**Kick-off: plastering and bricklaying robot**

A group of building contractors is short of plasterers. They want a machine that plasters interior walls now and can lay bricks later. It's a six-axis arm on a linear track, carried by a wheeled platform that is parked before each wall. We will build 12 a year. The contractors' own fitters look after it, with ordinary hand tools and plain machines.

What it must do:

- Carry 24 kg on the arm's flange, tool included, with the centre of gravity up to 100 mm from the flange's face.
- Cover a wall field 2.8 m long, from the floor to 2.3 m high, from one parking place.
- Lay a 10 mm coat, true to ±3 mm, and move the arm along the wall at 0.3 m/s.
- Take plaster at 20 bar from the pump's DN 19 hose. The hose ends in a swivel 42 mm across with a G 3/4 thread. It must come out for washing without opening the machine.
- Accept the contractors' brick grippers, which fit a 62 mm spigot, eight M4 threads on a 56 mm circle and a 4 mm pin.

Where it works:

- In travelling order it is at most 2.3 m long, 1.1 m wide and 1,100 kg.
- It drives unplugged for an hour at 0.4 m/s, and climbs 5 % ramps.
- Site floors differ by up to 60 mm between its supports. It must still stand level, and it can't be anchored.
- Supply is 400 V three-phase, 16 A. The machine may draw 5 kW.
- Dust, wet plaster and splash water call for IP54.
- If the supply fails, nothing may drop or sink.

The choice of processes and suppliers is open.

---

## What the wall asks of the arm

I park with the track's centre line 1,250 mm from the wall. The blade reaches 252 mm beyond the wrist centre and runs 10 mm off the wall, so the wrist centre works 988 mm in front of the track.

The slew axis stands 150 mm behind the shoulder. The links are 760 mm and √(795² + 200²) = 820 mm, so the wrist reaches 1,730 mm. The shoulder is 1,449 mm above the floor. At a height of 2.3 m the arm covers 1,103 mm to each side. With 1,130 mm of track that makes 3.3 m.

The other load cases are:

- **Standing:** 1,100 kg on two diagonal feet is 5.4 kN each. With the arm reaching out over a front corner, I estimate up to 8 kN on that foot.
- **Driving:** a 5 % ramp and 3 % rolling resistance take 10.8 kN × 0.08 = 860 N.

## Choices that shape the platform

| Choice | Taken | Alternative | Why it loses |
|---|---|---|---|
| Place of the track | Front edge | Midway between the feet, 265 mm further back | The field at 2.3 m shrinks to 2.7 m |
| Standing | Four motor jacks | On the tyres | 1 mm of tyre sink over the 505 mm from drive wheels to castors moves the blade 4.6 mm at 2.3 m, more than the ±3 mm |
| Track drive | Ball screw in a closed module | Rack and pinion | Open teeth lie under falling plaster |
| Hose | Through a hollow forearm and wrist | Outside the arm | Roll turns ±200° and the flange ±455°, which would wind it up |
| Counterweight | Cabinets and battery at the rear | Separate ballast | It adds mass that does nothing else |

Deck beams are 90 x 90 slotted profile. Two steered drive wheels stand under the track and two castors behind, with the 110 kg battery low between the castors. Hanger posts take the wheel load straight into the deck beams.

A single stop button at the front would be out of reach for some of those between platform and wall. So a pull-wire stop spans 1.77 m of the 1.91 m front deck beam, 0.77 m above the floor. Its switch sits in the middle with a wire to each side, and trips on a pull or a broken wire.

## Axes: what is needed and what is there

Estimated masses are 26 kg for the lower arm, 27 for the elbow housing, 16 for the forearm and 6 for the wrist. The load's centre lies 200 mm beyond the wrist centre.

| Axis | Needed | Rated drive |
|---|---|---|
| Shoulder | (24×1.78 + 6×1.58 + 16×1.2 + 27×0.86 + 26×0.38) × 9.81 ≈ 1,030 N m | 1,100 N m; 2 kW servo, 121:1 cycloidal |
| Slew | About 170 kg m² × 2.6 rad/s² = 440 N m | 1,100 N m; same drive |
| Elbow | (24×1.02 + 6×0.82 + 16×0.45 + 27×0.1) × 9.81 ≈ 390 N m | 412 N m; 850 W, 126:1 cycloidal |
| Roll | (24×0.2 + 6×0.04) × 9.81 ≈ 49 N m | 53 N m; 400 W, 70:1 hypoid |
| Bend | 49 N m | 50 N m; 400 W, 80:1 strain wave |
| Flange | Turns the blade | 40 N m; 400 W, 52:1 in all |
| Track | About 330 kg × 1.5 m/s² = 500 N, plus friction | 1,350 N; 750 W, 2:1 belt, 20 mm lead |
| Jack | Up to about 8 kN | 10 kN; Tr 30 x 6, self-locking |
| Drive wheels | 860 N | 2 × 85 N m / 0.125 m = 1,360 N |

Shoulder and elbow have little margin for holding, but their peaks of 3,000 and 1,029 N m cover acceleration. The platform stands free, so the safety board holds the three main axes to 60°/s and 150°/s².

The lower arm's narrowest hollow section is 117 x 50 with a 7 mm wall. The shoulder's peak bends it with at most 3,000 N m / 50 cm³ = 60 MPa. Twist, the notches at its two windows and fatigue are still to be worked out.

## A hollow way for plaster

The passage is 50 mm wide, so the 42 mm swivel draws through from behind. Its flats sit in the tool disc, and the hand-tightened nozzle holds it. As such a thread can work loose, a catch on the disc locks into one of 20 grooves round the nozzle, and a thumb screw holds the catch. Backing off to the next groove takes at most 18°, or 0.09 mm of the gasket's 0.3 mm squeeze. Two motors lie across the forearm's hump, above the hose. Belts under the side covers take their drive to the bend axis.

The nozzle's wall at the thread is 6.3 mm under the grooves. At 20 bar it carries 2 MPa × 13.2 / 6.3 = 4.2 MPa.

## Making twelve a year

| Pieces | Material | Process | What it asks of the shape |
|---|---|---|---|
| Deck, frame, bearers | Aluminium 6063-T6 | Slotted profile, sawn, jig drilled | Square cuts; screws into slots and core bores |
| Braces, cheeks, floor, chain arm, nozzle catch | Aluminium 5052-H32 | Laser, some folded | One thickness per piece |
| Cabinets, doors | Steel DC01 | Laser, folded, powder coated | Flanges that stiffen thin sheet |
| Carriage, slider, leg guides | Aluminium 6061-T6 | Milled from plate | Few set-ups |
| Base, turret | Cast iron | Sand cast, machined | Stock on seats |
| Lower arm, elbow housing, forearm, wrist body, covers | Aluminium A356, T6 | Sand cast, machined | Core openings, raised machined faces |
| Jack rams | Steel S235 | Square tube, flats milled, zinc plated | Flats for the guides, rebated windows |
| Shafts, flange, trunnion | Steel C45 | Turned | Round steps |
| Spur pair | 42CrMo4 | Hobbed, hardened | Room for the hob |
| Window plugs, belt cover, hood | PA12 | Powder printed | No tooling |
| Nozzle; blade | Acetal; stainless 304 | Turned, grooves milled; laser cut | Quick to replace |

Motors, reducers, bearings, rails, ball screw, jacks, wheel units, battery and electrical units are bought.

## Cables that move

The 24 mm supply cable rolls in a chain of 180 mm radius, 7.5 times its diameter. Inside the base the harness loops round the pedestal. It climbs the lower arm in a sleeve, and the two wrist motors' leads lie in loose turns round the roll shaft.

## Assembly and service

1. Bolt up the deck, then fit castors, wheels, battery and legs.
2. Set up the cabinets before the arm, so that their weight already holds down the rear.
3. Fit the track. The screw's bearings are pressed on at the bench, so no press force passes through their balls. Then screw the pull wire's switch and anchors to the front deck beam.
4. Build up the arm in units: turret with two drives and the base, lower arm, elbow with its drive, forearm with wrist and tensioned belts, then the roll drive and the plastering head.
5. Thread the harness, close the covers and zero the axes.

A grease gun reaches the ball nut through a hole in the module's front wall. The side covers open the belts.

The screw's free end has 4 mm of axial room in the near block. A screw 30 K warmer than its module grows 0.65 mm, and 1 mm of room would leave little for the tolerances.

## Verdict against the brief

| Target | Verdict |
|---|---|
| 24 kg at 100 mm | To be tested: 49 of 50 N m at the bend axis, on estimated masses and without the hose. Roll, elbow and shoulder have only about 7 % in hand. Parts and hose must be weighed first; an axis that then falls short needs a larger drive |
| Field 2.8 m, floor to 2.3 m | Missed at the foot: full length only above 0.36 m, and the wrist centre gets no lower than 0.11 m. Clearance to the platform low down is to be tested. Longer links would reach the foot, but need a stronger shoulder drive and cost hold against tipping. Question to the buyer: may the foot of the wall be plastered by hand? |
| Coat ±3 mm | To be tested |
| 0.3 m/s along the wall | To be tested: 900 rpm at the screw. Hinged at the nut and the far bearing, its longest span of 1.52 m whirls at about 1,150 rpm. If play in the nut lets it whirl sooner, it needs a preloaded nut |
| 20 bar, hose out for washing | Hose: met. 20 bar: to be tested; the swivel is rated 40 bar, but the hand-tightened nozzle's seal is unproven. A DN 19 tee with a gauge and a bleed valve comes with the machine. It goes at the hose's pump end, where it needn't pass through the arm, so that nobody unscrews the nozzle under pressure |
| Gripper face | Met: 62 spigot, eight M4 on 56, 4 mm pin |
| 2.3 x 1.1 m | Met: 2.04 x 1.0 m, carriage parked mid-track and arm folded over the track |
| 1,100 kg | To be weighed: the pieces add up to 977 kg, without the cables |
| One hour unplugged, 0.4 m/s, 5 % | Met: 0.5 m/s; half of 3.84 kWh at about 620 W lasts 3 h |
| 60 mm floor difference | Met: feet reach 110 mm below the wheels |
| No anchoring | To be tested: I estimate 2,100 N m holding the platform down, of which the limited motions use 1,250 |
| 5 kW | To be tested; the arm's amplifier is rated 5 kW, and the charger and the 24 V supply can add 0.7 and 0.5 kW. The controller must hold the sum to 5 kW |
| IP54 | To be tested once the cabinets' vents have hoods, which aren't in the model yet: plain slots let splash water in |
| Nothing drops | To be tested; spring brakes on arm, track and jacks |
| Care by the contractors' fitters | To be tried on the first machine: belts and blade need only hex keys and a 10 mm spanner, but the hypoid gears must be shimmed |

Trade-offs I accept, and faults still to be cured:

- Above 0.3 m/s the long screw may whirl, so the safety board holds the track to 0.3 m/s. 0.5 m/s, or 1,500 rpm, needs a thicker screw and a test first.
- Two turret holes leave about 0.2 mm under the drill point, and the turret's thick places may hold shrinkage voids. The first casting must be cut open.
- The lower arm can reach the cabinets and the top frame, so forbidden zones in the controller keep it off both.
- At the near end of travel the cable chain's carrier stands 0.2 m beyond the platform, and the arm's supply cable about 0.3 m. The arm itself reaches up to 1.7 m past the near end and 1.4 m past the far one, so the scanners guard both. In 0.2 s of reaction and 0.5 s of stop ramp someone at 1.6 m/s walks 1.1 m, and a hand reaches 1.2 m ahead. The scanners' fields therefore reach 4.0 m beyond the near end and 3.8 m beyond the far one. Reaction and stopping time are still to be measured.
- The hose may limit wrist bend before the joint does. Its bend radius must be checked against the strokes at the field's edges.
- The folded height is still to be measured.

## Before release

The measured stopping time, the 20 bar test, the 24 kg, coat, 0.3 m/s, 5 kW and IP54 tests, the lower arm's open strength sums, the tests against tipping and dropping, the buyer's answer on the foot of the wall, and the first turret casting, which must be cut open, hold up the release. The scanners are the site's own and plug into the near cabinet. Longer links wait for the buyer's answer, and the model that follows doesn't have them. Nor does it have the tee for the hose's pump end, which is ordered separately.

design.py (build123d, millimetres) builds the pieces and their assembly, and ends with product, the parts list, where each made piece names the folder of its shop programs. Its other words: bodies: what moves as one, the first standing still; joins: how the copies of a body hold; joints: a tree, each at 0 in the pose drawn; stops: copies that meet at the end of a range; couples: gears, screws, belts and cables; followers: pushed along until they touch; cables: drawn only; order: each copy with the way it comes from, and how far; show: about six seconds of the product at work; pushed: stays until it is moved on; bends: pressed aside as the other moves; yearly: how many are made in a year; spec: the ratings, loads, sizes and flows of such a product; drives: what moves each axis; tools: tool points with their payload; tolerances: datums, sizes and fits that matter, by piece. Part 1 of 7:

FILE: design.py
"""Bricklaying and plastering robot: a six-axis hollow-wrist arm on a linear track, on a wheeled platform with four jack legs."""
import math
from bisect import bisect
from collections import namedtuple
from contextlib import contextmanager
from functools import cache

from build123d import *


# ---------------------------------------------------------------- axes and pose
SHOULDER_X, SHOULDER_Z, UPPER_LINK, ELBOW_RISE, FORE_LINK, FLANGE_X = 150, 505, 760, 200, 795, 100
TRACK_AT, POSE_S, POSE_L, POSE_U, POSE_B = 70, -80, 6, 61, -62
TRACK_RANGE, OVERTRAVEL = (-450, 680), 15  # of the carriage's middle; from there on to the buffers
TRACK_ENDS = (TRACK_RANGE[0] - OVERTRAVEL, TRACK_RANGE[1] + OVERTRAVEL)
LEG_RANGE = (-60, 105)

# ---------------------------------------------------------------- platform
GRID, SLOT_W, SLOT_LIP, SLOT_DEPTH, CORE_D = 45, 10, 4.5, 12.5, 6.8  # 45 series profile, 10 mm slot
HALF = GRID / 2
SKIN, SHEET, PANEL_T, PLATE, SLAB = 1.52, 3.04, 4.76, 6.35, 12.7  # stock thicknesses
DECK_L, DECK_Z, BEAM_Y = 1910, 810, 135
UNDER_Z = DECK_Z - 2 * GRID
CROSS_X = (620, 903)
LEG_X, LEG_Y, REAR_LEG_Y = 718, -136, 665
LEG_W, LEG_WALL, LEG_Z0, LEG_Z1 = 139.7, 6.35, 180, 565
RAM_TUBE, RAM_W, RAM_WALL, RAM_R, RAM_Z0, RAM_Z1, RAM_LIP, PLUG_H = 107.95, 106.8, 4.76, 9.5, 45, 430, 8, 30  # the tube's four flats are milled
GUIDE_H, GUIDE_Z, LEG_BOLT_V = 40, (207, 340), 40
LEG_REACH, LEG_NECK_V, LEG_HANG_V, SPACER_T = 400, 80, (95, 140, 370), 19.05
JACK_W, JACK_H, JACK_BOLTS, JACK_NUT_D, JACK_NUT_PCD = 120, 150, 80, 44, 56
BEARER_IN = LEG_X - LEG_W / 2 - PLATE - HALF
BEARER_MID = LEG_X + LEG_W / 2 + PLATE + HALF
BEARER_OUT = BEARER_MID + LEG_W + 2 * PLATE - SPACER_T - PLATE
REAR_LEG_X = BEARER_OUT - HALF - PLATE - LEG_W / 2
END_X, END_Y0, END_Y1, END_Z0 = BEARER_OUT + GRID, -145, 640, 378
BEARER_Y0, BEARER_L, BEARER_Z = END_Y0 + PLATE, 728, UNDER_Z - GRID
CHEEK_X0, CAP_T = 800, 4
POST_X, POST_Z0, POST_Y = 482.5, 400, BEAM_Y + HALF
HANGER_X, BRACE_Z = 315, (465, 715)
WHEEL_X, WHEEL_Z, WHEEL_D, WHEEL_W, WHEEL_OFFSET, HEAD_D, HEAD_Z0 = 408, 175, 250, 80, 40, 256, 345
WHEEL_PLATE_Z, WHEEL_PLATE_X = POST_Z0 + GRID, (HANGER_X - GRID, 456)
HANGER_L = UNDER_Z - WHEEL_PLATE_Z - SLAB
CASTOR_X, CASTOR_Y, CASTOR_TOP, CASTOR_TRAIL = WHEEL_X, 545, 350, 60
BATTERY_SIZE, BATTERY_FOOT = (715, 360, 200), (313, 100)
CASTOR_POST_L = BEARER_Z - GRID - CASTOR_TOP - SLAB
FLOOR_Y0, FLOOR_Y1 = 190, 670
CAB_Y, CAB_D, CAB_H, CAB_Z, CAB_RETURN, PAN_LIP, BEND_R = 315, 225, 930, UNDER_Z + PLATE, 25, 22, 2
CAB_W, MID_W, MID_X0 = 487, 420, -382
NEAR_X0, FAR_X0 = DECK_L / 2 - CAB_W, -DECK_L / 2
SHELF_Z, PAN_SCREW_Y, PAN_SCREW_DROP = (252, 689), (14, 112.5, 211), 12
VENT_Y, VENT_Z, VENT_PITCH, VENT_H = (22, 197), (27, 699), 13.5, 7
LOUVRE_X, LOUVRE_Z, LOUVRE_PITCH, LOUVRES = (24, 150), 100, 19, 24
BAY_X = (MID_X0 + MID_W + HALF + 9, NEAR_X0 - HALF - 5)
BAY_H = CAB_H + SKIN - GRID
TOP_Y, TOP_Z = (CAB_Y + HALF, FLOOR_Y1 - HALF), CAB_Z + BAY_H + GRID + HALF
TOP_END_X = DECK_L / 2 - CAP_T - HALF
BOX_X, CHAIN_Y, CHAIN_Z, CHAIN_R = -176, 22, 280, 122
DRAG_Y, DRAG_W, DRAG_H, DRAG_R, DRAG_TILT, SUPPLY_D = 264, 68, 50, 180, 17, 24  # the track's cable chain and the arm's supply cable in it
DRAG_FIXED_X, DRAG_MOVING_AT, DRAG_TAIL_L, DRAG_LOOP_X, TROUGH_ENDS = -10, (480, -20), 440, -338, (-800, 40)

# ---------------------------------------------------------------- track
RAIL_L, RAIL_W, RAIL_H, RAIL_PITCH, BLOCK_H, BLOCK_X = 1790, 28, 26, 80, 45, 110  # size 30 profile rail
STRIP_W, STRIP_T, STRIP_H = 69.85, 28.575, 25.4  # the bar, and the height of the rail's seat in it
RAIL_Z = DECK_Z + STRIP_H
CARRIAGE_Z, CARRIAGE_L, CARRIAGE_W, CARRIAGE_H, TUNNEL_W, TUNNEL_H = RAIL_Z + BLOCK_H, 380, 375, 63.5, 160, 22
FOOT_Z = CARRIAGE_Z + CARRIAGE_H
MODULE_L, MODULE_W, MODULE_H, MODULE_FLOOR, MODULE_GAP, SCREW_H = 1780, 150, 88, 24, 116, 54
SCREW_Z, END_BLOCK_T, COVER_W, COVER_T = DECK_Z + SCREW_H, 30, 90, 4.76
SLIDER_L, SLIDER_W, SLIDER_H, WING_T = 110, 113, 53, 10
BUFFER_L, BUFFER_Y, STOP_BLOCK, SHIM_T = 50, 44.5, (50, 25.4, 50.8), 1.2
BELT_BOX_X, BELT_BOX_W, BELT_BOX_Z, BELT_BOX_D = -MODULE_L / 2 - END_BLOCK_T, 104, (-48, 243), 52
TRACK_CENTRES, TRACK_TEETH, BELT_PITCH, BELT_T = 166.5, (22, 44), 5, 1.4  # AT5 belt, 500 long
TRACK_BELT_W, WRIST_BELT_W, BELT_SETTING = 25, 8, 4

# ---------------------------------------------------------------- arm
STOCK, COVER_STOCK = 3, 2  # machining allowance on the castings
TIGHT, PILOT, SNUG, SLIP = 0.01, 0.03, 0.04, 0.14  # interference of a bearing's ring; play of a main drive's pilots, of a pilot in a bored seat, and in a large milled one
FOOT_W, FOOT_T, FOOT_BOLTS, BASE_H, BASE_WALL, PEDESTAL_D, PEDESTAL_Z = 375, 22, 335, 165, 14, 184, 128
PANEL_X, PANEL_W, PANEL_Z0, PANEL_Z1 = -312, 292, 5, 140
PANEL_MID = (PANEL_Z0 + PANEL_Z1) / 2
TURRET_Z0, TURRET_D, TURRET_TOP, NECK_R, NECK_Y, BARREL_R, TURRET_WALL = 168, 430, 290, 185, (-105, 122), 126, 10
TROUGH_R, TROUGH_Y, TROUGH_X, TROUGH_Z0, OUTLET, HOOD_AT = 212, -262, 100, 201, (55, -228), (-112, 75)
RV_D, RV_PCD, RV_PILOT, RV_CARRIER, RV_CARRIER_PCD, RV_FACE = 221, 202, 160, 160, 116, 93  # cycloidal reducer, frame 125
ADAPTER_D, ADAPTER_SPIGOT, ADAPTER_T = 176, 18, 30
S_MOTOR_Z, L_MOTOR_Y = PEDESTAL_Z + RV_FACE, -52
HUB_R, HUB_Y, TOP_HUB_R, TOP_HUB_Y, ARM_WALL = 122, (-172, -108), 78, (-144, -100), 7
ARM_ROWS = [(30, -108, 108, -169, -112), (110, -98, 86, -186, -114), (180, -86, 58, -210, -140), (250, -80, 48, -222, -155), (430, -78, 47, -222, -155),
            (540, -74, 46, -214, -153), (620, -70, 47, -186, -136), (690, -70, 58, -156, -110), (745, -70, 68, -141, -104)]  # z, x0, x1, y0, y1
ARM_WINDOWS = ((-16, 294, 72), (-14, 455, 60))  # x, z, diameter
GUARD_X, GUARD_Y, GUARD_Z, GUARD_SCREW_Y = (-83, 51), -266, (255, 425), -189
ELBOW_R, ELBOW_Y, ELBOW_TOP = 98, (-69, 36), 83
RV2_D, RV2_PCD, RV2_PILOT, RV2_CARRIER, RV2_CARRIER_PCD, RV2_FACE = 159, 145, 130, 110, 84, 144  # cycloidal reducer, frame 42
BARREL_X, BARREL_W, BARREL_BORE = (135, 299), 156, 124
BULGE_X, BULGE_Z, BULGE_Y, CAP_DEPTH = (148, 292), (118, 276), -147, 46
USER_PLATE = ((106, 90, 8), (110, -2, 8), (150, -2, 8), (208, 50, 8), (200, 90, 8))
ROLL_BEARING, ROLL_PCD = (76.2, 145.8, 16), (89, 133)  # crossed roller ring XU 060111
ROLL_SHAFT_D, ROLL_TUBE_BORE, PASSAGE_D, ROLL_REAR, ROLL_CABLE_R, LEAD_D = 60, 50.8, 50, 64, 33.2, 9
CASE_X0, CASE_PAD_X, CASE_PAD_T, CASE_R, CASE_BORE, CASE_FLANGE, R_MOTOR_AT = 73, 52, 10, 66, 108, 12, (88, 34)
FORE_X0, FORE_HALF, FORE_TOP, FORE_LOW, FORE_END_R, FORE_RIM, FORE_WEB, FORE_WALL, COVER_H = 303, 76, 112, -24, 52, 10, 58, 6, 15
FORK_X, FORK_HALF, FORK_RELIEF, CHEEK_BORE, CHEEK_PCD = (572, 678), 66, 2, 44, 56  # the cast cheeks stand back from their two machined bosses
B_MOTOR_X, T_MOTOR_X, WRIST_MOTOR_Z, MOTOR_PLATE, WRIST_TEETH, PULLEY_Y = 512.6, 398, 66, (100, 66, PLATE), 24, (76.5, 86.5)
WRIST_W, WRIST_X, LOBE_R, LOBE_IN, LOBE_Y, WRIST_CAP_PCD = 126, 82, 52, 28, (-55, 63), 130
WAVE_D, WAVE_PCD, WAVE_SEAT_Y = 84, 75, 40
T_BEARING, T_RING_D, T_RING_BORE, T_RING_X, T_RING_PCD = (80, 96, 8), 78, 63, 39.6, 71  # crossed roller ring RA 8008
SPUR_MODULE, SPUR_TEETH, SPUR_W, SPUR_ANGLE, SPUR_BACKLASH, GEAR_COVER_T = 1, (20, 52), 6, 30, 0.08, 10
SPUR_CENTRES = SPUR_MODULE * sum(SPUR_TEETH) / 2
HYPOID_AT = (SPUR_CENTRES * math.cos(math.radians(SPUR_ANGLE)), SPUR_CENTRES * math.sin(math.radians(SPUR_ANGLE)))
TOOL_PCD, TOOL_SPIGOT, TOOL_DISC_D, TOOL_DISC_T, TOOL_FLAT, NOZZLE_D, NOZZLE_L = 56, 62, 110, 12, 50, 44, 83
RATIO_S, RATIO_L, RATIO_U, RATIO_R, RATIO_B, RATIO_T, SCREW_LEAD, JACK_LEAD = 121, 121, 126, 70, 80, 20, 20, 6
SLEW_STOP_R, SLEW_PIN, SLEW_PIN_TRAVEL, SHOULDER_STOP_AT, ELBOW_STOP_AT, ELBOW_LUG_ANGLES = 203, (25.4, 26), 33, (0, 177), (-25, UPPER_LINK - 114), ((-4.5, 15), (66, 85.5))
BATTERY_BOARD, BRAKE_BOARD, BOARD_T, BOARD_R, STANDOFF_H = (84, 56), (130, 70), 1.6, 2, 10
CELL_Y, BATTERY_SOCKET, BRAKE_SOCKETS = 8, (28, -12), ((-46, -26), (-55, 12), (55, 2))  # on the brake board: supply, control, brakes

X, Y, Z = Vector(1, 0, 0), Vector(0, 1, 0), Vector(0, 0, 1)
CUT, KEEP = Mode.SUBTRACT, Mode.INTERSECT
SIDES = (-1, 1)


# ================================================================ sketches and features
def spot(axis, w, u=0, v=0):
    """The point at w along the axis; (u, v) are (y, z) for x, (x, z) for y and (x, y) for z."""
    return Vector({"x": (w, u, v), "y": (u, w, v), "z": (u, v, w)}[axis])


def across(axis, w):
    return Plane(spot(axis, w), x_dir=Y if axis == "x" else X, z_dir={"x": X, "y": -Y, "z": Z}[axis])


def ring(n, pcd, first=0, at=(0, 0)):
    return [(at[0] + pcd / 2 * math.cos(a), at[1] + pcd / 2 * math.sin(a)) for a in (math.radians(first + 360 * k / n) for k in range(n))]


def corners(w, h, at=(0, 0)):
    return [(at[0] + i * w / 2, at[1] + j * h / 2) for i in SIDES for j in SIDES]


def tangent(point, centre, r, side):
    """Where a line from the point touches the circle."""
    du, dv = point[0] - centre[0], point[1] - centre[1]
    a = math.atan2(dv, du) + side * math.acos(r / math.hypot(du, dv))
    return centre[0] + r * math.cos(a), centre[1] + r * math.sin(a)


def outline(points):
    """A polygon; a third number rounds that corner."""
    flat = [p[:2] for p in points]
    clockwise = sum(a[0] * b[1] - a[1] * b[0] for a, b in zip(flat, flat[1:] + flat[:1])) < 0
    with BuildSketch() as s:
        Polygon(*(flat[::-1] if clockwise else flat), align=None)
        for p in points:
            if len(p) > 2 and p[2]:
                fillet(s.vertices().sort_by_distance((p[0], p[1], 0))[0], p[2])
    return s.sketch


def oblong(u0, u1, v0, v1, r=0):
    with BuildSketch() as s:
        with Locations(((u0 + u1) / 2, (v0 + v1) / 2)):
            RectangleRounded(abs(u1 - u0), abs(v1 - v0), r) if r else Rectangle(abs(u1 - u0), abs(v1 - v0))
    return s.sketch


def square(w, r=0, at=(0, 0)):
    return oblong(at[0] - w / 2, at[0] + w / 2, at[1] - w / 2, at[1] + w / 2, r)


def circles(d, *centres):
    with BuildSketch() as s:
        with Locations(*(centres or [(0, 0)])):
            Circle(d / 2)
    return s.sketch


def slots(w, travel, *centres, turn=0):
    with BuildSketch() as s:
        with Locations(*centres):
            SlotOverall(w + travel, w, rotation=turn)
    return s.sketch


def inset(sketch, by):
    with BuildSketch() as s:
        add(sketch)
        offset(amount=-by)
    return s.sketch


def pad(sketch, axis, a, b, mode=Mode.ADD, edge=(0, 0)):
    """Extrudes a sketch from a to b along the axis; edge rounds the rim at a and at b."""
    way = spot(axis, 1 if b > a else -1)
    with BuildPart() as p:
        extrude(across(axis, a) * sketch, abs(b - a), dir=way)
        for r, end in zip(edge, (0, -1)):
            if r:
                fillet(p.faces().sort_by(Axis((0, 0, 0), way))[end].outer_wire().edges(), r)
    add(p.part, mode=mode)


def block(x0, x1, y0, y1, z0, z1, mode=Mode.ADD):
    pad(oblong(x0, x1, y0, y1), "z", z0, z1, mode)


def spun(profile, mode=Mode.ADD):
    """Revolves a list of (radius, z) about z."""
    revolve(Plane.XZ * outline(profile), Axis.Z, mode=mode)


def stepped(outside, inside=(), lead=0.5):
    """The section of a turned piece from its steps (diameter, from z, to z), with a lead-in on every outer corner."""
    out = [(d / 2, z) for d, a, b in outside for z in (a, b)]
    back = [(d / 2, z) for d, a, b in inside for z in (a, b)][::-1] or [(0, out[-1][1]), (0, out[0][1])]
    points, section = out + back, []
    for a, b, c in zip(points[-1:] + points, points, points[1:] + points[:1]):
        convex = (b[0] - a[0]) * (c[1] - b[1]) - (b[1] - a[1]) * (c[0] - b[0]) > 0
        if lead and convex and b[0] and min(math.dist(a, b), math.dist(b, c)) > 2.5 * lead:
            section += [tuple(b[i] + (n[i] - b[i]) * lead / math.dist(n, b) for i in (0, 1)) for n in (a, c)]
        else:
            section.append(b)
    return section


def folded(path, t, r=BEND_R):
    """The section of a bent sheet: path is one face, and the metal lies to its left."""
    ways = [Vector(b[0] - a[0], b[1] - a[1]).normalized() for a, b in zip(path, path[1:])]
    near, far = [], []
    for p, a, b in zip(path, ways[:1] + ways, ways + ways[-1:]):
        turn = a.cross(b).Z
        q = Vector(*p) + Z.cross(a + b) * (t / (1 + a.dot(b)))
        near.append((*p, 0 if abs(turn) < 1e-6 else r + t * (turn > 0)))
        far.append((q.X, q.Y, 0 if abs(turn) < 1e-6 else r + t * (turn < 0)))
    return outline(near + far[::-1])


def gear(teeth):
    """Involute spur teeth, 20 degrees, one tooth on +x."""
    pitch, alpha = SPUR_MODULE * teeth / 2, math.radians(20)
    base, root, tip = pitch * math.cos(alpha), pitch - 1.25 * SPUR_MODULE, pitch + SPUR_MODULE
    half = lambda r: (math.pi * SPUR_MODULE / 2 - SPUR_BACKLASH) / (2 * pitch) + math.tan(alpha) - alpha - math.tan(a := math.acos(min(base / r, 1))) + a
    polar = lambda r, a: (r * math.cos(a), r * math.sin(a))
    with BuildSketch() as s:
        with BuildLine():
            for k in range(teeth):
                mid, step = 2 * math.pi * k / teeth, 2 * math.pi / teeth
                for side in SIDES:
                    ThreePointArc(*[polar(r, mid + side * half(r)) for r in (root, pitch, tip)])
                Line(polar(tip, mid - half(tip)), polar(tip, mid + half(tip)))
                Line(polar(root, mid + half(root)), polar(root, mid + step - half(root)))
        make_face()
    return s.sketch


# ================================================================ holes
PITCH = {3: 0.5, 4: 0.7, 5: 0.8, 6: 1, 8: 1.25, 10: 1.5, 12: 1.75, 16: 2, 20: 2.5}
TAP_DRILL = {3: 2.5, 4: 3.3, 5: 4.2, 6: 5, 8: 6.8, 10: 8.5, 12: 10.2, 16: 14, 20: 17.5}
CLEAR = {3: 3.4, 4: 4.5, 5: 5.5, 6: 6.6, 8: 9, 10: 11, 12: 13.5, 16: 18}
HEAD_ROOM = {3: 6.5, 4: 8, 5: 10, 6: 11, 8: 14, 10: 18, 12: 20, 16: 34}
WASHER = {6: (6.4, 12, 1.6), 10: (10.5, 20, 2), 12: (13, 24, 2.5)}  # ISO 7089: bore, outside, thickness
STUD_HOLE = 6  # for self-clinching M6 studs
Bore = namedtuple("Bore", "kind at way d depth m sunk blind room")


def bores(kind, d, axis, a, b, points, m=0, sunk=0, blind=False, room=0):
    return [Bore(kind, spot(axis, a, *p), spot(axis, 1 if b > a else -1), d, abs(b - a), m, sunk, blind, room) for p in points]


def tapped(m, axis, a, b, points, blind=True):
    return bores("tap", TAP_DRILL[m], axis, a, b, points, m, blind=blind)


def cleared(m, axis, a, b, points, sunk=0, washer=False):
    """Clearance holes, counterbored so deep for the head or for its washer."""
    return bores("plain", CLEAR[m], axis, a, b, points, m, sunk, room=WASHER[m][1] + 2 if washer else HEAD_ROOM[m])


def countersunk(m, axis, a, b, points):
    return bores("sink", CLEAR[m], axis, a, b, points, m)


def drilled(d, axis, a, b, points):
    return bores("plain", d, axis, a, b, points)


def reamed(d, axis, a, b, points, blind=True):
    return bores("ream", d, axis, a, b, points, blind=blind)


def seat(d, axis, a, b, at=(0, 0), lead=0.5):
    """A bored seat with a flat floor and a lead-in."""
    return bores("seat", d, axis, a, b, [at], sunk=lead)


def bore_section(h):
    r, point = h.d / 2, 0.3 * h.d
    if h.kind == "tap":
        end = h.depth + 3 * PITCH[h.m]
        wall = [(h.m / 2, 0), (h.m / 2, h.depth)] + ([(r, h.depth), (r, end), (0, end + point)] if h.blind else [(0, h.depth)])
    elif h.kind == "ream" and h.blind:
        wall = [(r, 0), (r, h.depth), (r - 0.05, h.depth), (r - 0.05, h.depth + 1), (0, h.depth + 1 + point)]
    elif h.kind == "sink":
        wall = [(1.12 * h.m, 0), (r, 1.12 * h.m - r), (r, h.depth), (0, h.depth)]
    elif h.kind == "seat" and h.sunk:
        wall = [(r + h.sunk, 0), (r, h.sunk), (r, h.depth), (0, h.depth)]
    else:
        wall = ([(h.room / 2, 0), (h.room / 2, h.sunk), (r, h.sunk)] if h.sunk else [(r, 0)]) + [(r, h.depth), (0, h.depth)]
    return ((0, 0), *wall)


@cache
def bore_solid(section):
    with BuildPart() as p:
        spun(section)
    return p.part


def drill(holes):
    for section in dict.fromkeys(map(bore_section, holes)):
        tool = bore_solid(section)
        with Locations(*[Plane(h.at, z_dir=h.way) for h in holes if bore_section(h) == section]):
            add(tool, mode=CUT)


def threads(holes):
    return [{"male": False, "d": h.m, "pitch": PITCH[h.m], "from": list(h.at), "to": list(h.at + h.way * h.depth)} for h in holes if h.kind == "tap"]


def flat_piece(sketch, t, holes=()):
    with BuildPart() as p:
        pad(sketch, "z", 0, t)
        drill(holes)
    return p.part


def turned_piece(section, holes=()):
    with BuildPart() as p:
        spun(section)
        drill(holes)
    return p.part


# ================================================================ slotted profiles
def profile_points(nu, nv):
    """Outline, voids and core bores of a profile of nu x nv cells."""
    slot = [(SLOT_W / 2, 0), (SLOT_W / 2, SLOT_LIP), (SLOT_W, SLOT_LIP), (SLOT_W, 7.5), (SLOT_W / 2, SLOT_DEPTH)]
    slot = [(-s, d) for s, d in slot] + slot[::-1]
    cells = lambda n: [GRID * (k - (n - 1) / 2) for k in range(n)]
    rim, voids = [], []
    for quarter, (n, m) in enumerate([(nu, nv), (nv, nu)] * 2):
        turn = lambda p: [(p[0], p[1]), (-p[1], p[0]), (-p[0], -p[1]), (p[1], -p[0])][quarter]
        u, v = n * HALF, m * HALF
        rim += map(turn, [(1.5 - u, -v), *[(c + s, d - v) for c in cells(n) for s, d in slot], (u - 1.5, -v)])
        voids.append([turn(p) for p in [(2 - u, 2 - v), (10 - u, 2 - v), (10 - u, 10 - v), (2 - u, 10 - v)]])
    if nu == nv == 2:
        arm = [(10, -42), (10, -15), (15, -10), (42, -10)]
        voids.append([q for k in range(4) for p in arm for q in [[p, (-p[1], p[0]), (-p[0], -p[1]), (p[1], -p[0])][k]]])
    elif nu != nv:
        u, v = (10, 19.5) if nu > nv else (19.5, 10)
        voids.append([(-u, -v), (u, -v), (u, v), (-u, v)])
    return rim, voids, [(u, v) for u in cells(nu) for v in cells(nv)]


@cache
def profile_section(nu, nv):
    rim, voids, cores = profile_points(nu, nv)
    with BuildSketch() as s:
        add(outline(rim))
        for void in voids:
            add(outline(void), mode=CUT)
        add(circles(CORE_D, *cores), mode=CUT)
    return s.sketch


Member = namedtuple("Member", "axis nu nv length holes")
SUNK, SUNK_DEEP, END_THREAD = 14, 20, 28  # screw heads lie below the slot


def end_threads(axis, length, points=((0, 0),), ends=SIDES):
    return [h for s in ends for h in tapped(8, axis, s * length / 2, s * (length / 2 - END_THREAD), points, blind=False)]


def through(axis, cells, side, points, sunk=SUNK):
    return cleared(8, axis, side * cells * HALF, -side * cells * HALF, points, sunk)


BEARER_YC = BEARER_Y0 + BEARER_L / 2
END_RAIL_L = END_Y1 - END_Y0 - CAP_T
END_RAIL_Y, END_POST_Y, END_POST_L = END_Y1 - END_RAIL_L / 2, (END_Y0 + CAP_T + HALF, END_Y1 - HALF), UNDER_Z - GRID - END_Z0
POST_L, BAY_HEAD_L = UNDER_Z - POST_Z0, FLOOR_Y1 - CAB_Y - CAP_T
BAY_HEAD_Y = FLOOR_Y1 - BAY_HEAD_L / 2
BEAM_TIES = through("y", 2, -1, [(s * (x + HALF), z) for s in SIDES for x in CROSS_X for z in (-HALF, HALF)])
BEAM_POSTS = through("z", 2, 1, [(s * POST_X, -HALF) for s in SIDES])
BEARER_TIES = through("z", 2, -1, [(0, y - BEARER_YC) for y in (HALF - BEAM_Y, BEAM_Y - HALF, BEAM_Y + HALF)], SUNK_DEEP)
CASTOR_BEARER_Y = BEARER_L / 2 - BEAM_Y
CASTOR_HANGS = through("z", 2, -1, [(s * HALF, y - CASTOR_BEARER_Y) for s in SIDES for y in (HALF - BEAM_Y, BEAM_Y - HALF, BEAM_Y + HALF)], SUNK_DEEP)
CASTOR_TIES = through("z", 2, 1, corners(GRID, GRID, (0, CASTOR_Y - CASTOR_BEARER_Y)))
HANGER_TIES = through("z", 1, -1, [(s * HANGER_X + t * HALF, 0) for s in SIDES for t in SIDES])
POST_TIE = through("x", 1, 1, [(0, HALF - POST_L / 2)])
END_RAIL_TIES = through("x", 1, 1, [(s * 290, 0) for s in SIDES])
END_RAIL_POSTS = through("z", 1, 1, [(0, s * (END_RAIL_L / 2 - HALF)) for s in SIDES])
TOP_POSTS = through("z", 1, 1, [(x, 0) for x in BAY_X])
TOP_TIES = through("y", 1, -1, [(s * TOP_END_X, 0) for s in SIDES])
MEMBERS = {
    "Deck beam": Member("x", 2, 2, DECK_L, BEAM_TIES + BEAM_POSTS),
    "Cross beam": Member("y", 2, 2, 2 * (BEAM_Y - GRID), end_threads("y", 2 * (BEAM_Y - GRID), [(HALF, -HALF), (HALF, HALF)])),
    "Bearer": Member("y", 1, 2, BEARER_L, BEARER_TIES + end_threads("y", BEARER_L, [(0, -HALF), (0, HALF)], [-1])),
    "Castor bearer": Member("y", 2, 2, BEARER_L, CASTOR_HANGS + CASTOR_TIES),
    "Castor post": Member("z", 2, 2, CASTOR_POST_L, end_threads("z", CASTOR_POST_L, corners(GRID, GRID))),
    "Frame post": Member("z", 1, 1, POST_L, POST_TIE + end_threads("z", POST_L, ends=[1])),
    "Frame rail": Member("x", 1, 1, 2 * POST_X - GRID, HANGER_TIES + end_threads("x", 2 * POST_X - GRID)),
    "Hanger post": Member("z", 2, 1, HANGER_L, end_threads("z", HANGER_L, [(s * HALF, 0) for s in SIDES], [-1])),
    "End rail": Member("y", 1, 1, END_RAIL_L, END_RAIL_TIES + END_RAIL_POSTS),
    "End post": Member("z", 1, 1, END_POST_L, end_threads("z", END_POST_L, ends=[1])),
    "Bay post": Member("z", 1, 1, BAY_H, end_threads("z", BAY_H)),
    "Bay head": Member("y", 1, 1, BAY_HEAD_L, through("z", 1, 1, [(0, y - BAY_HEAD_Y) for y in TOP_Y], 0)),
    "Front top rail": Member("x", 1, 1, DECK_L - 2 * CAP_T, TOP_POSTS + TOP_TIES),
    "Rear top rail": Member("x", 1, 1, DECK_L - 2 * CAP_T, TOP_POSTS + through("y", 1, 1, [(s * TOP_END_X, 0) for s in SIDES])),
    "Top end rail": Member("y", 1, 1, TOP_Y[1] - TOP_Y[0] - GRID, end_threads("y", TOP_Y[1] - TOP_Y[0] - GRID)),
}


def profile_piece(name):
    m = MEMBERS[name]
    with BuildPart() as p:
        pad(profile_section(m.nu, m.nv), m.axis, -m.length / 2, m.length / 2)
        drill(m.holes)
    return p.part


def make_deck_beam():
    return profile_piece("Deck beam")


def make_cross_beam():
    return profile_piece("Cross beam")


def make_bearer():
    return profile_piece("Bearer")


def make_castor_bearer():
    return profile_piece("Castor bearer")


def make_castor_post():
    return profile_piece("Castor post")


def make_frame_post():
    return profile_piece("Frame post")


def make_frame_rail():
    return profile_piece("Frame rail")


def make_hanger_post():
    return profile_piece("Hanger post")


def make_end_rail():
    return profile_piece("End rail")


def make_end_post():
    return profile_piece("End post")


def make_bay_post():
    return profile_piece("Bay post")


def make_bay_head():
    return profile_piece("Bay head")


def make_front_top_rail():
    return profile_piece("Front top rail")


def make_rear_top_rail():
    return profile_piece("Rear top rail")


def make_top_end_rail():
    return profile_piece("Top end rail")


def slot_nut_thread(m):
    return tapped(m, "z", -1, -10.5, [(0, 0)], blind=False)


def slot_nut(m):
    """Slides along x in a 10 mm slot whose face is z = 0."""
    half = [(4.8, -1), (4.8, -SLOT_LIP), (9.6, -SLOT_LIP), (9.6, -7.3), (6.4, -10.5)]
    with BuildPart() as p:
        pad(outline(half + [(-u, v) for u, v in half[::-1]]), "x", -10, 10)
        drill(slot_nut_thread(m))
    return p.part


def make_end_cap():
    with BuildPart() as p:
        pad(square(GRID, 2), "z", 0, CAP_T, edge=(0, 1))
        pad(circles(CORE_D + 0.08), "z", -9, 0, edge=(1, 0))
    return p.part


BRACKET_T = 6.5


def bracket_holes(size):
    return cleared(8, "z", -BRACKET_T, 0, [(size / 2 if size < GRID else 3 * HALF, 0)]) + cleared(8, "x", BRACKET_T, 0, [(0, -HALF if size < GRID else -3 * HALF)])


def bracket(size):
    """Cast corner bracket: one face on x = 0 and one under z = 0."""
    with BuildPart() as p:
        pad(outline([(0, 0), (size, 0), (size, -BRACKET_T), (BRACKET_T, -size), (0, -size)]), "y", -21, 21)
        pad(oblong(BRACKET_T, size + 1, -size - 1, -BRACKET_T), "y", -17, 17, CUT)
        for k in range(16, size - 6, 12):  # slanting ribs on both cheeks
            for s in SIDES:
                pad(outline([(k, -5), (k + 6, -5), (5, -k - 6), (5, -k)]), "y", s * 20, s * 21, CUT)
        drill(bracket_holes(size))
    return p.part


# ================================================================ plates of the platform
CHEEK_HOLES = countersunk(8, "z", PLATE, 0, [(x - CHEEK_X0, BEARER_Z + s * HALF - END_Z0) for x in (BEARER_MID, BEARER_OUT) for s in SIDES])
CHEEK_EYES = drilled(5, "z", PLATE, 0, [(x, 22) for x in (60, 86)])  # two small holes over the lower edge
CHEEK_W, END_H = BEARER_OUT + HALF - CHEEK_X0, UNDER_Z - END_Z0


def make_near_cheek():
    return flat_piece(oblong(0, CHEEK_W, 0, END_H, 1), PLATE, CHEEK_HOLES + CHEEK_EYES)


FAR_CHEEK_HOLES, FAR_CHEEK_EYES = ([h._replace(at=Vector(-h.at.X, h.at.Y, h.at.Z)) for h in holes] for holes in (CHEEK_HOLES, CHEEK_EYES))


def make_far_cheek():
    return flat_piece(oblong(-CHEEK_W, 0, 0, END_H, 1), PLATE, FAR_CHEEK_HOLES + FAR_CHEEK_EYES)


END_PLATE_HOLES = cleared(6, "z", SHEET, 0, [(s * u, v) for s in SIDES for u, v in ((END_RAIL_L / 2 - HALF, HALF), (END_RAIL_L / 2 - HALF, 210), (130, END_H - HALF))])


def make_end_plate():
    return flat_piece(oblong(-END_RAIL_L / 2, END_RAIL_L / 2, 0, END_H, 2), SHEET, END_PLATE_HOLES)


def cabinet_feet(w):
    return corners(w - 150, 130, (w / 2, CAB_D / 2))


PORT_W, PORT_Y = 150, (160, 205)


def cable_port(w, more=0):
    return oblong((w - PORT_W) / 2 - more, (w + PORT_W) / 2 + more, PORT_Y[0] - more, PORT_Y[1] + more, 12 + more)


def entry_points(w):
    return corners(PORT_W + 30, 36, (w / 2, sum(PORT_Y) / 2))


CABINETS = ((FAR_X0, CAB_W), (MID_X0, MID_W), (NEAR_X0, CAB_W))
CHAIN_PORT, MAINS_PORT, FLOOR_STUD = (175, DRAG_Y), (715, 240), (660, 400)
FLOOR_BOLTS = countersunk(8, "z", PLATE, 0, [(s * x, y) for s in SIDES for x in (CASTOR_X - HALF, BEARER_IN, BEARER_MID) for y in (210, CASTOR_Y)])
FLOOR_POSTS = countersunk(8, "z", 0, PLATE, [(x, y) for x in BAY_X for y in TOP_Y])
FLOOR_EARTH = drilled(STUD_HOLE, "z", PLATE, 0, [FLOOR_STUD])
DRAG_FOOT_X, DRAG_FOOT_T = 32, 4


def drag_feet(x, y=0):
    return [(x, y + s * 22) for s in SIDES]


TROUGH_POINTS = drag_feet(TROUGH_ENDS[0] + 12, DRAG_Y) + drag_feet(DRAG_FIXED_X + DRAG_FOOT_X, DRAG_Y)
FLOOR_HOLES = (FLOOR_BOLTS + FLOOR_POSTS + FLOOR_EARTH + drilled(32.5, "z", PLATE, 0, [MAINS_PORT])
               + tapped(6, "z", PLATE, 0, TROUGH_POINTS + [(x0 + u, CAB_Y + v) for x0, w in CABINETS for u, v in cabinet_feet(w)], blind=False)
               + tapped(5, "z", PLATE, 0, [(x0 + u, CAB_Y + v) for x0, w in CABINETS for u, v in entry_points(w)], blind=False))


def chain_port(more=0):
    return oblong(-85 - more, 85 + more, -30 - more, 30 + more, 15 + more)


def make_floor_plate():
    with BuildPart() as p:
        pad(oblong(-DECK_L / 2, DECK_L / 2, FLOOR_Y0, FLOOR_Y1, 5), "z", 0, PLATE)
        for x0, w in CABINETS:
            pad(cable_port(w, 6).moved(Pos(x0, CAB_Y)), "z", 0, PLATE, CUT)
        pad(chain_port().moved(Pos(*CHAIN_PORT)), "z", 0, PLATE, CUT)
        for s in SIDES:  # clears the bracket behind the deck
            pad(oblong(s * (BEARER_OUT - HALF - 1), s * DECK_L, 0, BEAM_Y + 3 * GRID + 2, 4), "z", 0, PLATE, CUT)
        drill(FLOOR_HOLES)
    return p.part


def edging(port, t):
    """A rubber grommet round a port in a sheet so thick."""
    with BuildPart() as p:
        for more, z0, z1 in ((3, -1.5, 0), (0, 0, t), (3, t, t + 1.5)):
            pad(port(more), "z", z0, z1)
        pad(port(-2), "z", -2, t + 2, CUT)
    return p.part


def make_floor_grommet():
    return edging(chain_port, PLATE)


CHAIN_TROUGH_PATH = [(DRAG_Y + s * (DRAG_W / 2 + 4), z) for s, z in ((-1, 40), (-1, 0), (1, 0), (1, 40))]
CHAIN_TROUGH_SCREWS = cleared(6, "z", SKIN, 0, TROUGH_POINTS)


def make_chain_trough():  # guides the lower run of the track's cable chain
    with BuildPart() as p:
        pad(folded(CHAIN_TROUGH_PATH, SKIN), "x", *TROUGH_ENDS)
        drill(CHAIN_TROUGH_SCREWS)
    return p.part


DRAG_BOLTS, DRAG_PITCH = cleared(6, "z", DRAG_FOOT_T - DRAG_H / 2, -DRAG_H / 2, drag_feet(DRAG_FOOT_X)), 55


def drag_chain_end(length):
    """The end bracket with its cable clamp, and the links that follow it toward -x as one solid"""
    pins = [(-DRAG_PITCH * (k + 0.5), 0) for k in range(length // DRAG_PITCH)]
    with BuildPart() as p:
        block(-20, DRAG_FOOT_X + 10, -DRAG_W / 2, DRAG_W / 2, -DRAG_H / 2, DRAG_FOOT_T - DRAG_H / 2)
        pad(oblong(-DRAG_W / 2, DRAG_W / 2, -DRAG_H / 2, 20), "x", -5, 15)
        pad(circles(SUPPLY_D), "x", -5, 15, CUT)
        for s in SIDES:
            pad(oblong(-length, 0, -DRAG_H / 2, DRAG_H / 2, 8), "y", s * (DRAG_W / 2 - 7), s * (DRAG_W / 2 - 1.5))
            pad(circles(DRAG_H - 8, *pins), "y", s * (DRAG_W / 2 - 2), s * DRAG_W / 2)
            for x, _ in pins:
                block(x - 9, x + 9, 3 - DRAG_W / 2, DRAG_W / 2 - 3, s * (DRAG_H / 2 - 5), s * DRAG_H / 2)
        drill(DRAG_BOLTS)
    return p.part


def make_mains_gland():  # M32 x 1.5
    with BuildPart() as p:
        spun([(9.5, -15), (16, -15), (16, 9), (18, 9), (18, 34, 6), (9.5, 34)])
        pad(outline(ring(6, 41.6)) - circles(19), "z", 0, 6)
    return p.part


def make_roof_gland():  # M16 x 1.5
    with BuildPart() as p:
        spun([(5, -8), (8, -8), (8, 0), (7.6, 0), (7.6, 5.5), (10.6, 5.5), (10.6, 19), (10, 20.1), (7.6, 25), (5, 25)])
        pad(outline(ring(6, 21.9)) - circles(10), "z", 0, 3.5)
    return p.part


LUG_T, LUG_L = 0.8, 24


def make_earth_lug():
    with BuildPart() as p:
        pad(circles(11), "z", 0, LUG_T)
        block(0, LUG_L - 10, -2.5, 2.5, 0, LUG_T)
        pad(oblong(-2.5, 2.5, 0, 5, 2), "x", LUG_L - 12, LUG_L)
        pad(circles(6.4), "z", 0, LUG_T, CUT)
    return p.part


BAY_PANEL_H = BAY_H - 4
BAY_PANEL_SCREWS = cleared(6, "z", SKIN, 0, corners(TOP_Y[1] - TOP_Y[0], BAY_PANEL_H - 200))


def make_bay_panel():
    return flat_piece(oblong((CAB_Y - FLOOR_Y1) / 2, (FLOOR_Y1 - CAB_Y) / 2, -BAY_PANEL_H / 2, BAY_PANEL_H / 2, 2), SKIN, BAY_PANEL_SCREWS)


WHEEL_PLATE_BOLTS = cleared(8, "z", SLAB, 0, [(x - WHEEL_X, s * POST_Y) for x in (HANGER_X - HALF, HANGER_X + HALF, WHEEL_PLATE_X[1] - 20) for s in SIDES])
HEAD_BOLT_POINTS = [(u, s * v) for u, v in ((-90, 60), (28, 105)) for s in SIDES]
WHEEL_HEAD_BOLTS = cleared(10, "z", SLAB, 0, HEAD_BOLT_POINTS)
WHEEL_MOTOR_AT, STEER_MOTOR_AT = (-20, 30), (-20, -55)


def make_wheel_plate():
    with BuildPart() as p:
        pad(oblong(WHEEL_PLATE_X[0] - WHEEL_X, WHEEL_PLATE_X[1] - WHEEL_X, -POST_Y - HALF, POST_Y + HALF, 3), "z", 0, SLAB)
        pad(oblong(-66, 26, -90, 90, 12), "z", 0, SLAB, CUT)
        drill(WHEEL_PLATE_BOLTS + WHEEL_HEAD_BOLTS)
    return p.part


BRACE_R, BRACE_Y = 4, POST_Y - HALF
BRACE_PATH = [(-HALF, -BRACE_Y), (HALF, -BRACE_Y), (HALF, BRACE_Y), (-HALF, BRACE_Y)]
BRACE_BOLTS = [h for s in SIDES for h in cleared(8, "y", s * (BRACE_Y - SHEET), s * BRACE_Y, [(0, BRACE_Z[0] + 35), (0, sum(BRACE_Z) / 2), (0, BRACE_Z[1] - 20)])]


def make_frame_brace():  # a shear wall between the front and the rear post, which takes the wheel's side force up to the deck
    with BuildPart() as p:
        pad(folded(BRACE_PATH, SHEET, BRACE_R), "z", *BRACE_Z)
        drill(BRACE_BOLTS)
    return p.part


CASTOR_BOLT_POINTS = corners(105, 110)
CASTOR_PLATE_TIES = cleared(8, "z", 0, SLAB, corners(GRID, GRID), 8.5)
BATTERY_BOLTS = cleared(10, "z", 0, SLAB, [(BATTERY_FOOT[0] - CASTOR_X, s * BATTERY_FOOT[1]) for s in SIDES])
CASTOR_PLATE_HOLES = CASTOR_PLATE_TIES + BATTERY_BOLTS + tapped(10, "z", 0, SLAB, CASTOR_BOLT_POINTS, blind=False)


def make_castor_plate():  # its shelf carries the battery, whose trough ties the two castor posts together
    return flat_piece(oblong(-115, 70, -125, 125, 10), SLAB, CASTOR_PLATE_HOLES)


BATTERY_THREADS = tapped(10, "z", 0, 20, corners(2 * BATTERY_FOOT[0], 2 * BATTERY_FOOT[1]))


def make_battery():  # four 12 V blocks in a lidded steel trough
    length, width, height = BATTERY_SIZE
    with BuildPart() as p:
        pad(oblong(2 - length / 2, length / 2 - 2, 2 - width / 2, width / 2 - 2, 4), "z", 0, height - 20)
        pad(oblong(-length / 2, length / 2, -width / 2, width / 2, 6), "z", height - 20, height, edge=(0, 3))
        drill(BATTERY_THREADS)
    return p.part


# ================================================================ wheels
HEAD_THREADS = tapped(10, "z", WHEEL_PLATE_Z, WHEEL_PLATE_Z - 22, HEAD_BOLT_POINTS)


def make_steering_head():
    with BuildPart() as p:
        pad(circles(HEAD_D), "z", HEAD_Z0, WHEEL_PLATE_Z, edge=(8, 4))
        pad(circles(170.4), "z", HEAD_Z0, HEAD_Z0 + 50, CUT)
        drill(HEAD_THREADS)
    return p.part


def make_wheel_motors():
    """The drive motor and the steering motor stand on the head."""
    with BuildPart() as p:
        pad(oblong(-60, 20, -85, 70, 8), "z", WHEEL_PLATE_Z, WHEEL_PLATE_Z + 18)
        pad(square(80, 14, WHEEL_MOTOR_AT), "z", WHEEL_PLATE_Z, WHEEL_PLATE_Z + 175, edge=(0, 6))
        pad(square(60, 10, STEER_MOTOR_AT), "z", WHEEL_PLATE_Z, WHEEL_PLATE_Z + 140, edge=(0, 5))
    return p.part


def make_wheel_gearbox():
    with BuildPart() as p:
        pad(circles(170), "z", HEAD_Z0 - 22, HEAD_Z0 + 49.8, edge=(6, 0))
        pad(outline([(-68, HEAD_Z0 - 10), (-58, WHEEL_Z), (58, WHEEL_Z), (68, HEAD_Z0 - 10)]), "y", -62, -6, edge=(8, 0))
        pad(circles(140, (0, WHEEL_Z)), "y", -70, -4, edge=(10, 0))
        pad(circles(112, (0, WHEEL_Z)), "y", -102, -60)
        pad(circles(40, (0, WHEEL_Z)), "y", -10, WHEEL_OFFSET + 25)
        pad(circles(56, (0, WHEEL_Z)), "y", WHEEL_OFFSET + 25, WHEEL_OFFSET + 31)
    return p.part


def make_brake_cap():
    with BuildPart() as p:
        pad(circles(114), "z", 0, 9, edge=(0, 2))
        pad(circles(7, *ring(6, 98, 15)), "z", 6, 9, CUT)
    return p.part


def make_wheel_hub():
    rim = WHEEL_D / 2 - 20
    half = [(20.1, 24.8), (45, 24.8), (52, 10), (rim - 18, 10), (rim - 10, WHEEL_W / 2), (rim, WHEEL_W / 2)]
    return turned_piece(half + [(r, -z) for r, z in half[:0:-1]][:-1] + [(45, -WHEEL_W / 2 - 3.8), (20.1, -WHEEL_W / 2 - 3.8)])


def make_tyre():
    return turned_piece([(WHEEL_D / 2 - 20, -WHEEL_W / 2), (WHEEL_D / 2, -WHEEL_W / 2, 8), (WHEEL_D / 2, WHEEL_W / 2, 8), (WHEEL_D / 2 - 20, WHEEL_W / 2)])


CASTOR_BOLTS = cleared(10, "z", CASTOR_TOP - 8, CASTOR_TOP, CASTOR_BOLT_POINTS)


def make_castor_top():
    with BuildPart() as p:
        pad(square(138, 12), "z", CASTOR_TOP - 8, CASTOR_TOP)
        pad(circles(30), "z", CASTOR_TOP - 34, CASTOR_TOP - 8)
        pad(circles(44), "z", CASTOR_TOP - 39, CASTOR_TOP - 34)
        drill(CASTOR_BOLTS)
    return p.part


def make_castor_fork():
    with BuildPart() as p:
        pad(circles(96), "z", CASTOR_TOP - 33.8, CASTOR_TOP - 8.2)
        pad(oblong(-38, 38, -36, 36), "z", CASTOR_TOP - 33.8, CASTOR_TOP - 26)
        for s in SIDES:
            pad(outline([(-38, CASTOR_TOP - 26), (CASTOR_TRAIL - 22, WHEEL_Z - 22, 8), (CASTOR_TRAIL + 22, WHEEL_Z - 22, 8), (38, CASTOR_TOP - 26)]), "y", s * 30.2, s * 36)
        pad(circles(20, (CASTOR_TRAIL, WHEEL_Z)), "y", -36, 36)
        pad(circles(30.2), "z", CASTOR_TOP - 40, CASTOR_TOP, CUT)
    return p.part


def make_castor_wheel():
    half = [(10.1, 30), (28, 30), (34, 7), (95, 7), (100, 25), (WHEEL_D / 2, 25, 7)]
    return turned_piece(half + [(r, -z, *rest) for r, z, *rest in half[::-1]])


# ================================================================ legs (z from the floor)
LEG_BORE = LEG_W - 2 * LEG_WALL
PLUG_Z = LEG_Z1 - PLUG_H / 2
PLUG_PLAY, GUIDE_PLAY = 0.4, 0.2  # plugs and guides are milled to the measured bore of each length of tube, with the weld bead dressed off
PLUG_W = LEG_BORE - PLUG_PLAY
GUIDE_POINTS, TOP_POINTS = ([(s * LEG_BOLT_V, z) for z in zs for s in SIDES] for zs in (GUIDE_Z, [PLUG_Z]))
HOUSING_HOLES = [h for s in SIDES for m, points in ((6, GUIDE_POINTS), (8, TOP_POINTS)) for h in cleared(m, "x", s * LEG_W / 2, s * LEG_BORE / 2, points)]
HOUSING_HOLES += drilled(4, "y", -LEG_W / 2, -LEG_BORE / 2, [(s * 58, z) for s in SIDES for z in (250, 390, 530)])  # two rows of small holes in the outer face


def make_leg_housing():
    with BuildPart() as p:
        pad(square(LEG_W), "z", LEG_Z0, LEG_Z1)
        pad(square(LEG_BORE), "z", LEG_Z0, LEG_Z1, CUT)
        drill(HOUSING_HOLES)
    return p.part

LEG_HANG_POINTS = [(v, BEARER_Z + s * HALF) for v in LEG_HANG_V for s in SIDES]
GUIDE_BOLTS, TOP_BOLTS, LEG_PLATE_HANGS = (cleared(m, "z", PLATE, 0, points) for m, points in ((6, GUIDE_POINTS), (8, TOP_POINTS), (8, LEG_HANG_POINTS)))


def make_leg_plate():
    with BuildPart() as p:
        pad(outline([(-LEG_W / 2, LEG_Z0, 2), (130, LEG_Z0, 20), (LEG_REACH, 295, 20), (LEG_REACH, UNDER_Z - 2, 5), (LEG_NECK_V, UNDER_Z - 2, 5), (LEG_NECK_V, LEG_Z1, 15), (-LEG_W / 2, LEG_Z1, 2)]), "z", 0, PLATE)
        pad(oblong(245, 325, 535, 615, 30), "z", 0, PLATE, CUT)  # cable way
        drill(GUIDE_BOLTS + TOP_BOLTS + LEG_PLATE_HANGS)
    return p.part


SPACER_W, SPACER_L = 38.1, 84
SPACER_HOLES = cleared(8, "z", SPACER_T, 0, [(0, s * HALF) for s in SIDES])


def make_leg_spacer():
    return flat_piece(oblong(-SPACER_W / 2, SPACER_W / 2, -SPACER_L / 2, SPACER_L / 2), SPACER_T, SPACER_HOLES)


GUIDE_W, LINER_T, LINER_BORE, LINER_R, WIPER_T = LEG_BORE - GUIDE_PLAY, 1.5, RAM_W + 0.2, 6.5, 4
GUIDE_BORE, GUIDE_R, WIPER_POINTS = LINER_BORE + 2 * LINER_T, LINER_R + LINER_T, corners(115, 115)
GUIDE_HOLES = [h for s in SIDES for h in tapped(6, "x", s * GUIDE_W / 2, s * GUIDE_BORE / 2, [(v * LEG_BOLT_V, 0) for v in SIDES], blind=False)]
WIPER_THREADS, WIPER_SCREWS = tapped(4, "z", -GUIDE_H / 2, 8 - GUIDE_H / 2, WIPER_POINTS), cleared(4, "z", -GUIDE_H / 2 - WIPER_T, -GUIDE_H / 2, WIPER_POINTS)


def make_leg_guide():
    with BuildPart() as p:
        pad(square(GUIDE_W, 3), "z", -GUIDE_H / 2, GUIDE_H / 2)
        pad(square(GUIDE_BORE, GUIDE_R), "z", -GUIDE_H / 2, GUIDE_H / 2, CUT)
        drill(GUIDE_HOLES + WIPER_THREADS)
    return p.part


def make_guide_liner():  # a dry-running strip, bonded round the guide's bore
    with BuildPart() as p:
        pad(square(GUIDE_BORE, GUIDE_R), "z", -GUIDE_H / 2, GUIDE_H / 2)
        pad(square(LINER_BORE, LINER_R), "z", -GUIDE_H / 2, GUIDE_H / 2, CUT)
    return p.part


def make_ram_wiper():  # scrapes the ram before it enters the lower guide; its lip is drawn free
    under = -GUIDE_H / 2 - WIPER_T
    with BuildPart() as p:
        pad(square(GUIDE_W - 0.6, 3), "z", under, -GUIDE_H / 2)
        pad(square(GUIDE_BORE, GUIDE_R), "z", under + 1.5, -GUIDE_H / 2, CUT)
        pad(square(RAM_W - 0.4, 7.5), "z", under, -GUIDE_H / 2, CUT)
        drill(WIPER_SCREWS)
    return p.part


JACK_SCREWS = cleared(8, "z", -PLUG_H / 2, PLUG_H / 2, [(u * 0.5, v) for u, v in corners(JACK_BOLTS, JACK_BOLTS + 16)], 9)
LEG_TOP_HOLES = JACK_SCREWS + seat(72, "z", PLUG_H / 2, -PLUG_H / 2) + [h for s in SIDES for h in tapped(8, "x", s * PLUG_W / 2, s * (PLUG_W / 2 - 15), [(v * LEG_BOLT_V, 0) for v in SIDES])]


def make_leg_top():
    with BuildPart() as p:
        pad(square(PLUG_W, 3), "z", -PLUG_H / 2, PLUG_H / 2)
        drill(LEG_TOP_HOLES)
    return p.part


RAM_BORE, RAM_SCREW_DROP = RAM_TUBE - 2 * RAM_WALL, 19
WINDOW_W, WINDOW_Z, WINDOW_LEDGE, WINDOW_REBATE = 50, (145, 170), 3, 1.8


def ram_window(less=0):
    return oblong(less - WINDOW_W / 2, WINDOW_W / 2 - less, WINDOW_Z[0] + less, WINDOW_Z[1] - less, 5)


def make_window_plug():  # closes the ram's window just under flush, so that no finger and no plaster is drawn into the guide
    floor = RAM_W / 2 - WINDOW_REBATE
    with BuildPart() as p:
        pad(ram_window(0.25), "x", floor, RAM_W / 2 - 0.3)
        pad(ram_window(WINDOW_LEDGE + 0.25), "x", RAM_BORE / 2 - 1, floor)
    return p.part


RAM_SCREWS = [h for s in SIDES for h in countersunk(6, "y", s * RAM_W / 2, s * RAM_BORE / 2, [(0, RAM_Z0 + RAM_SCREW_DROP), (0, RAM_Z1 - RAM_SCREW_DROP)])]


def make_ram():
    with BuildPart() as p:
        pad(square(RAM_TUBE, RAM_R), "z", RAM_Z0 + RAM_LIP, RAM_Z1 - RAM_LIP)
        pad(square(RAM_W), "z", RAM_Z0, RAM_Z1, KEEP)
        pad(ram_window(WINDOW_LEDGE), "x", -RAM_W, RAM_W, CUT)
        for s in SIDES:
            pad(ram_window(), "x", s * RAM_W, s * (RAM_W / 2 - WINDOW_REBATE), CUT)
        pad(square(RAM_BORE, RAM_R - RAM_WALL), "z", RAM_Z0, RAM_Z1, CUT)
        drill(RAM_SCREWS)
    return p.part


RAM_PLUG_SIDES = [h for s in SIDES for h in tapped(6, "y", s * (RAM_BORE - PLUG_PLAY) / 2, s * (RAM_BORE / 2 - 14), [(0, RAM_SCREW_DROP)])]
NUT_SCREWS = cleared(6, "z", PLUG_H, 0, ring(4, JACK_NUT_PCD, 45))
RAM_HEAD_HOLES = RAM_PLUG_SIDES + NUT_SCREWS + seat(JACK_NUT_D + 0.2, "z", PLUG_H, 0)
RAM_SOLE_HOLES = RAM_PLUG_SIDES + tapped(20, "z", PLUG_H, 0, [(0, 0)], blind=False)


def ram_plug(holes):
    """Its lip bears on the end of the tube."""
    with BuildPart() as p:
        pad(square(RAM_W - 0.4, RAM_R), "z", 0, RAM_LIP)
        pad(square(RAM_BORE - PLUG_PLAY, 5), "z", RAM_LIP, PLUG_H)
        drill(holes)
    return p.part


def make_ram_head():
    return ram_plug(RAM_HEAD_HOLES)


def make_ram_sole():
    return ram_plug(RAM_SOLE_HOLES)


def make_foot():
    with BuildPart() as p:
        spun([(0, 0), (55, 0), (55, 7, 3), (24, 18), (14, 28), (10, 28), (10, RAM_Z0 + 26), (0, RAM_Z0 + 26)])
        pad(outline(ring(6, 34.6)), "z", RAM_Z0 - 14, RAM_Z0)
    return p.part


JACK_THREADS = tapped(8, "z", LEG_Z1, LEG_Z1 + 18, [(h.at.X, h.at.Y) for h in JACK_SCREWS])
JACK_MOTOR_X, JACK_GEAR_Z, LOAD_CELL_Z = -118, (635, 712), 605
CELL_PORT_V, CELL_PLUG = 18, (14.5, 24, 33)  # the port's place off the jack's middle; the plug's diameter, how far out it turns down, and its drop
NUT_Z0 = RAM_Z1 - 46
COLLAR_Z = NUT_Z0 + LEG_RANGE[0]


def make_jack_case():
    with BuildPart() as p:
        pad(square(JACK_W, 4), "z", LEG_Z1, LEG_Z1 + JACK_H, edge=(0, 2))
        pad(oblong(-178, -JACK_W / 2, *JACK_GEAR_Z, 4), "y", -40, 40)
        pad(oblong(-165, -75, JACK_GEAR_Z[0] + 14, JACK_GEAR_Z[1] - 10, 3), "y", -41.5, 41.5)
        pad(circles(52, (JACK_MOTOR_X, 0)), "z", JACK_GEAR_Z[0] - 30, JACK_GEAR_Z[0])
        for s in SIDES:  # screw heads in the gearbox's plates and the case's top corners
            pad(circles(6, *corners(78, 41, (-120, sum(JACK_GEAR_Z) / 2 + 2))), "y", s * 41.5, s * 40.5, CUT)
            pad(circles(7, (s * (JACK_W / 2 - 10), LEG_Z1 + JACK_H - 14)), "x", JACK_W / 2, JACK_W / 2 - 1.5, CUT)
        spun(stepped([(30.2, LEG_Z1, LEG_Z1 + 75), (90.4, LEG_Z1 + 75, LEG_Z1 + 125)], lead=0), CUT)
        drill(JACK_THREADS)
    return p.part


def make_cell_plug():  # the load cell's M12 socket with its angled plug on; it sits on the inboard side of the jack's middle, behind the cheek plate
    d, out, drop = CELL_PLUG
    with BuildPart() as p:
        pad(circles(d + 3, (0, LOAD_CELL_Z)), "x", JACK_W / 2, JACK_W / 2 + 3)
        pad(circles(d - 1, (0, LOAD_CELL_Z)), "x", JACK_W / 2, JACK_W / 2 + out)
        pad(circles(d, (JACK_W / 2 + out, 0)), "z", LOAD_CELL_Z - drop, LOAD_CELL_Z + d / 2 + 1, edge=(2, 2))
    return p.part


def make_jack_motor():
    top = JACK_GEAR_Z[0] - 30
    with BuildPart() as p:
        pad(square(60, 9, (JACK_MOTOR_X, 0)), "z", top - 170, top)
        pad(circles(56, (JACK_MOTOR_X, 0)), "z", top - 210, top - 170, edge=(5, 0))
        pad(oblong(JACK_MOTOR_X - 10, JACK_MOTOR_X + 10, top - 42, top - 18, 3), "y", -36, 36)  # keyed sockets
    return p.part
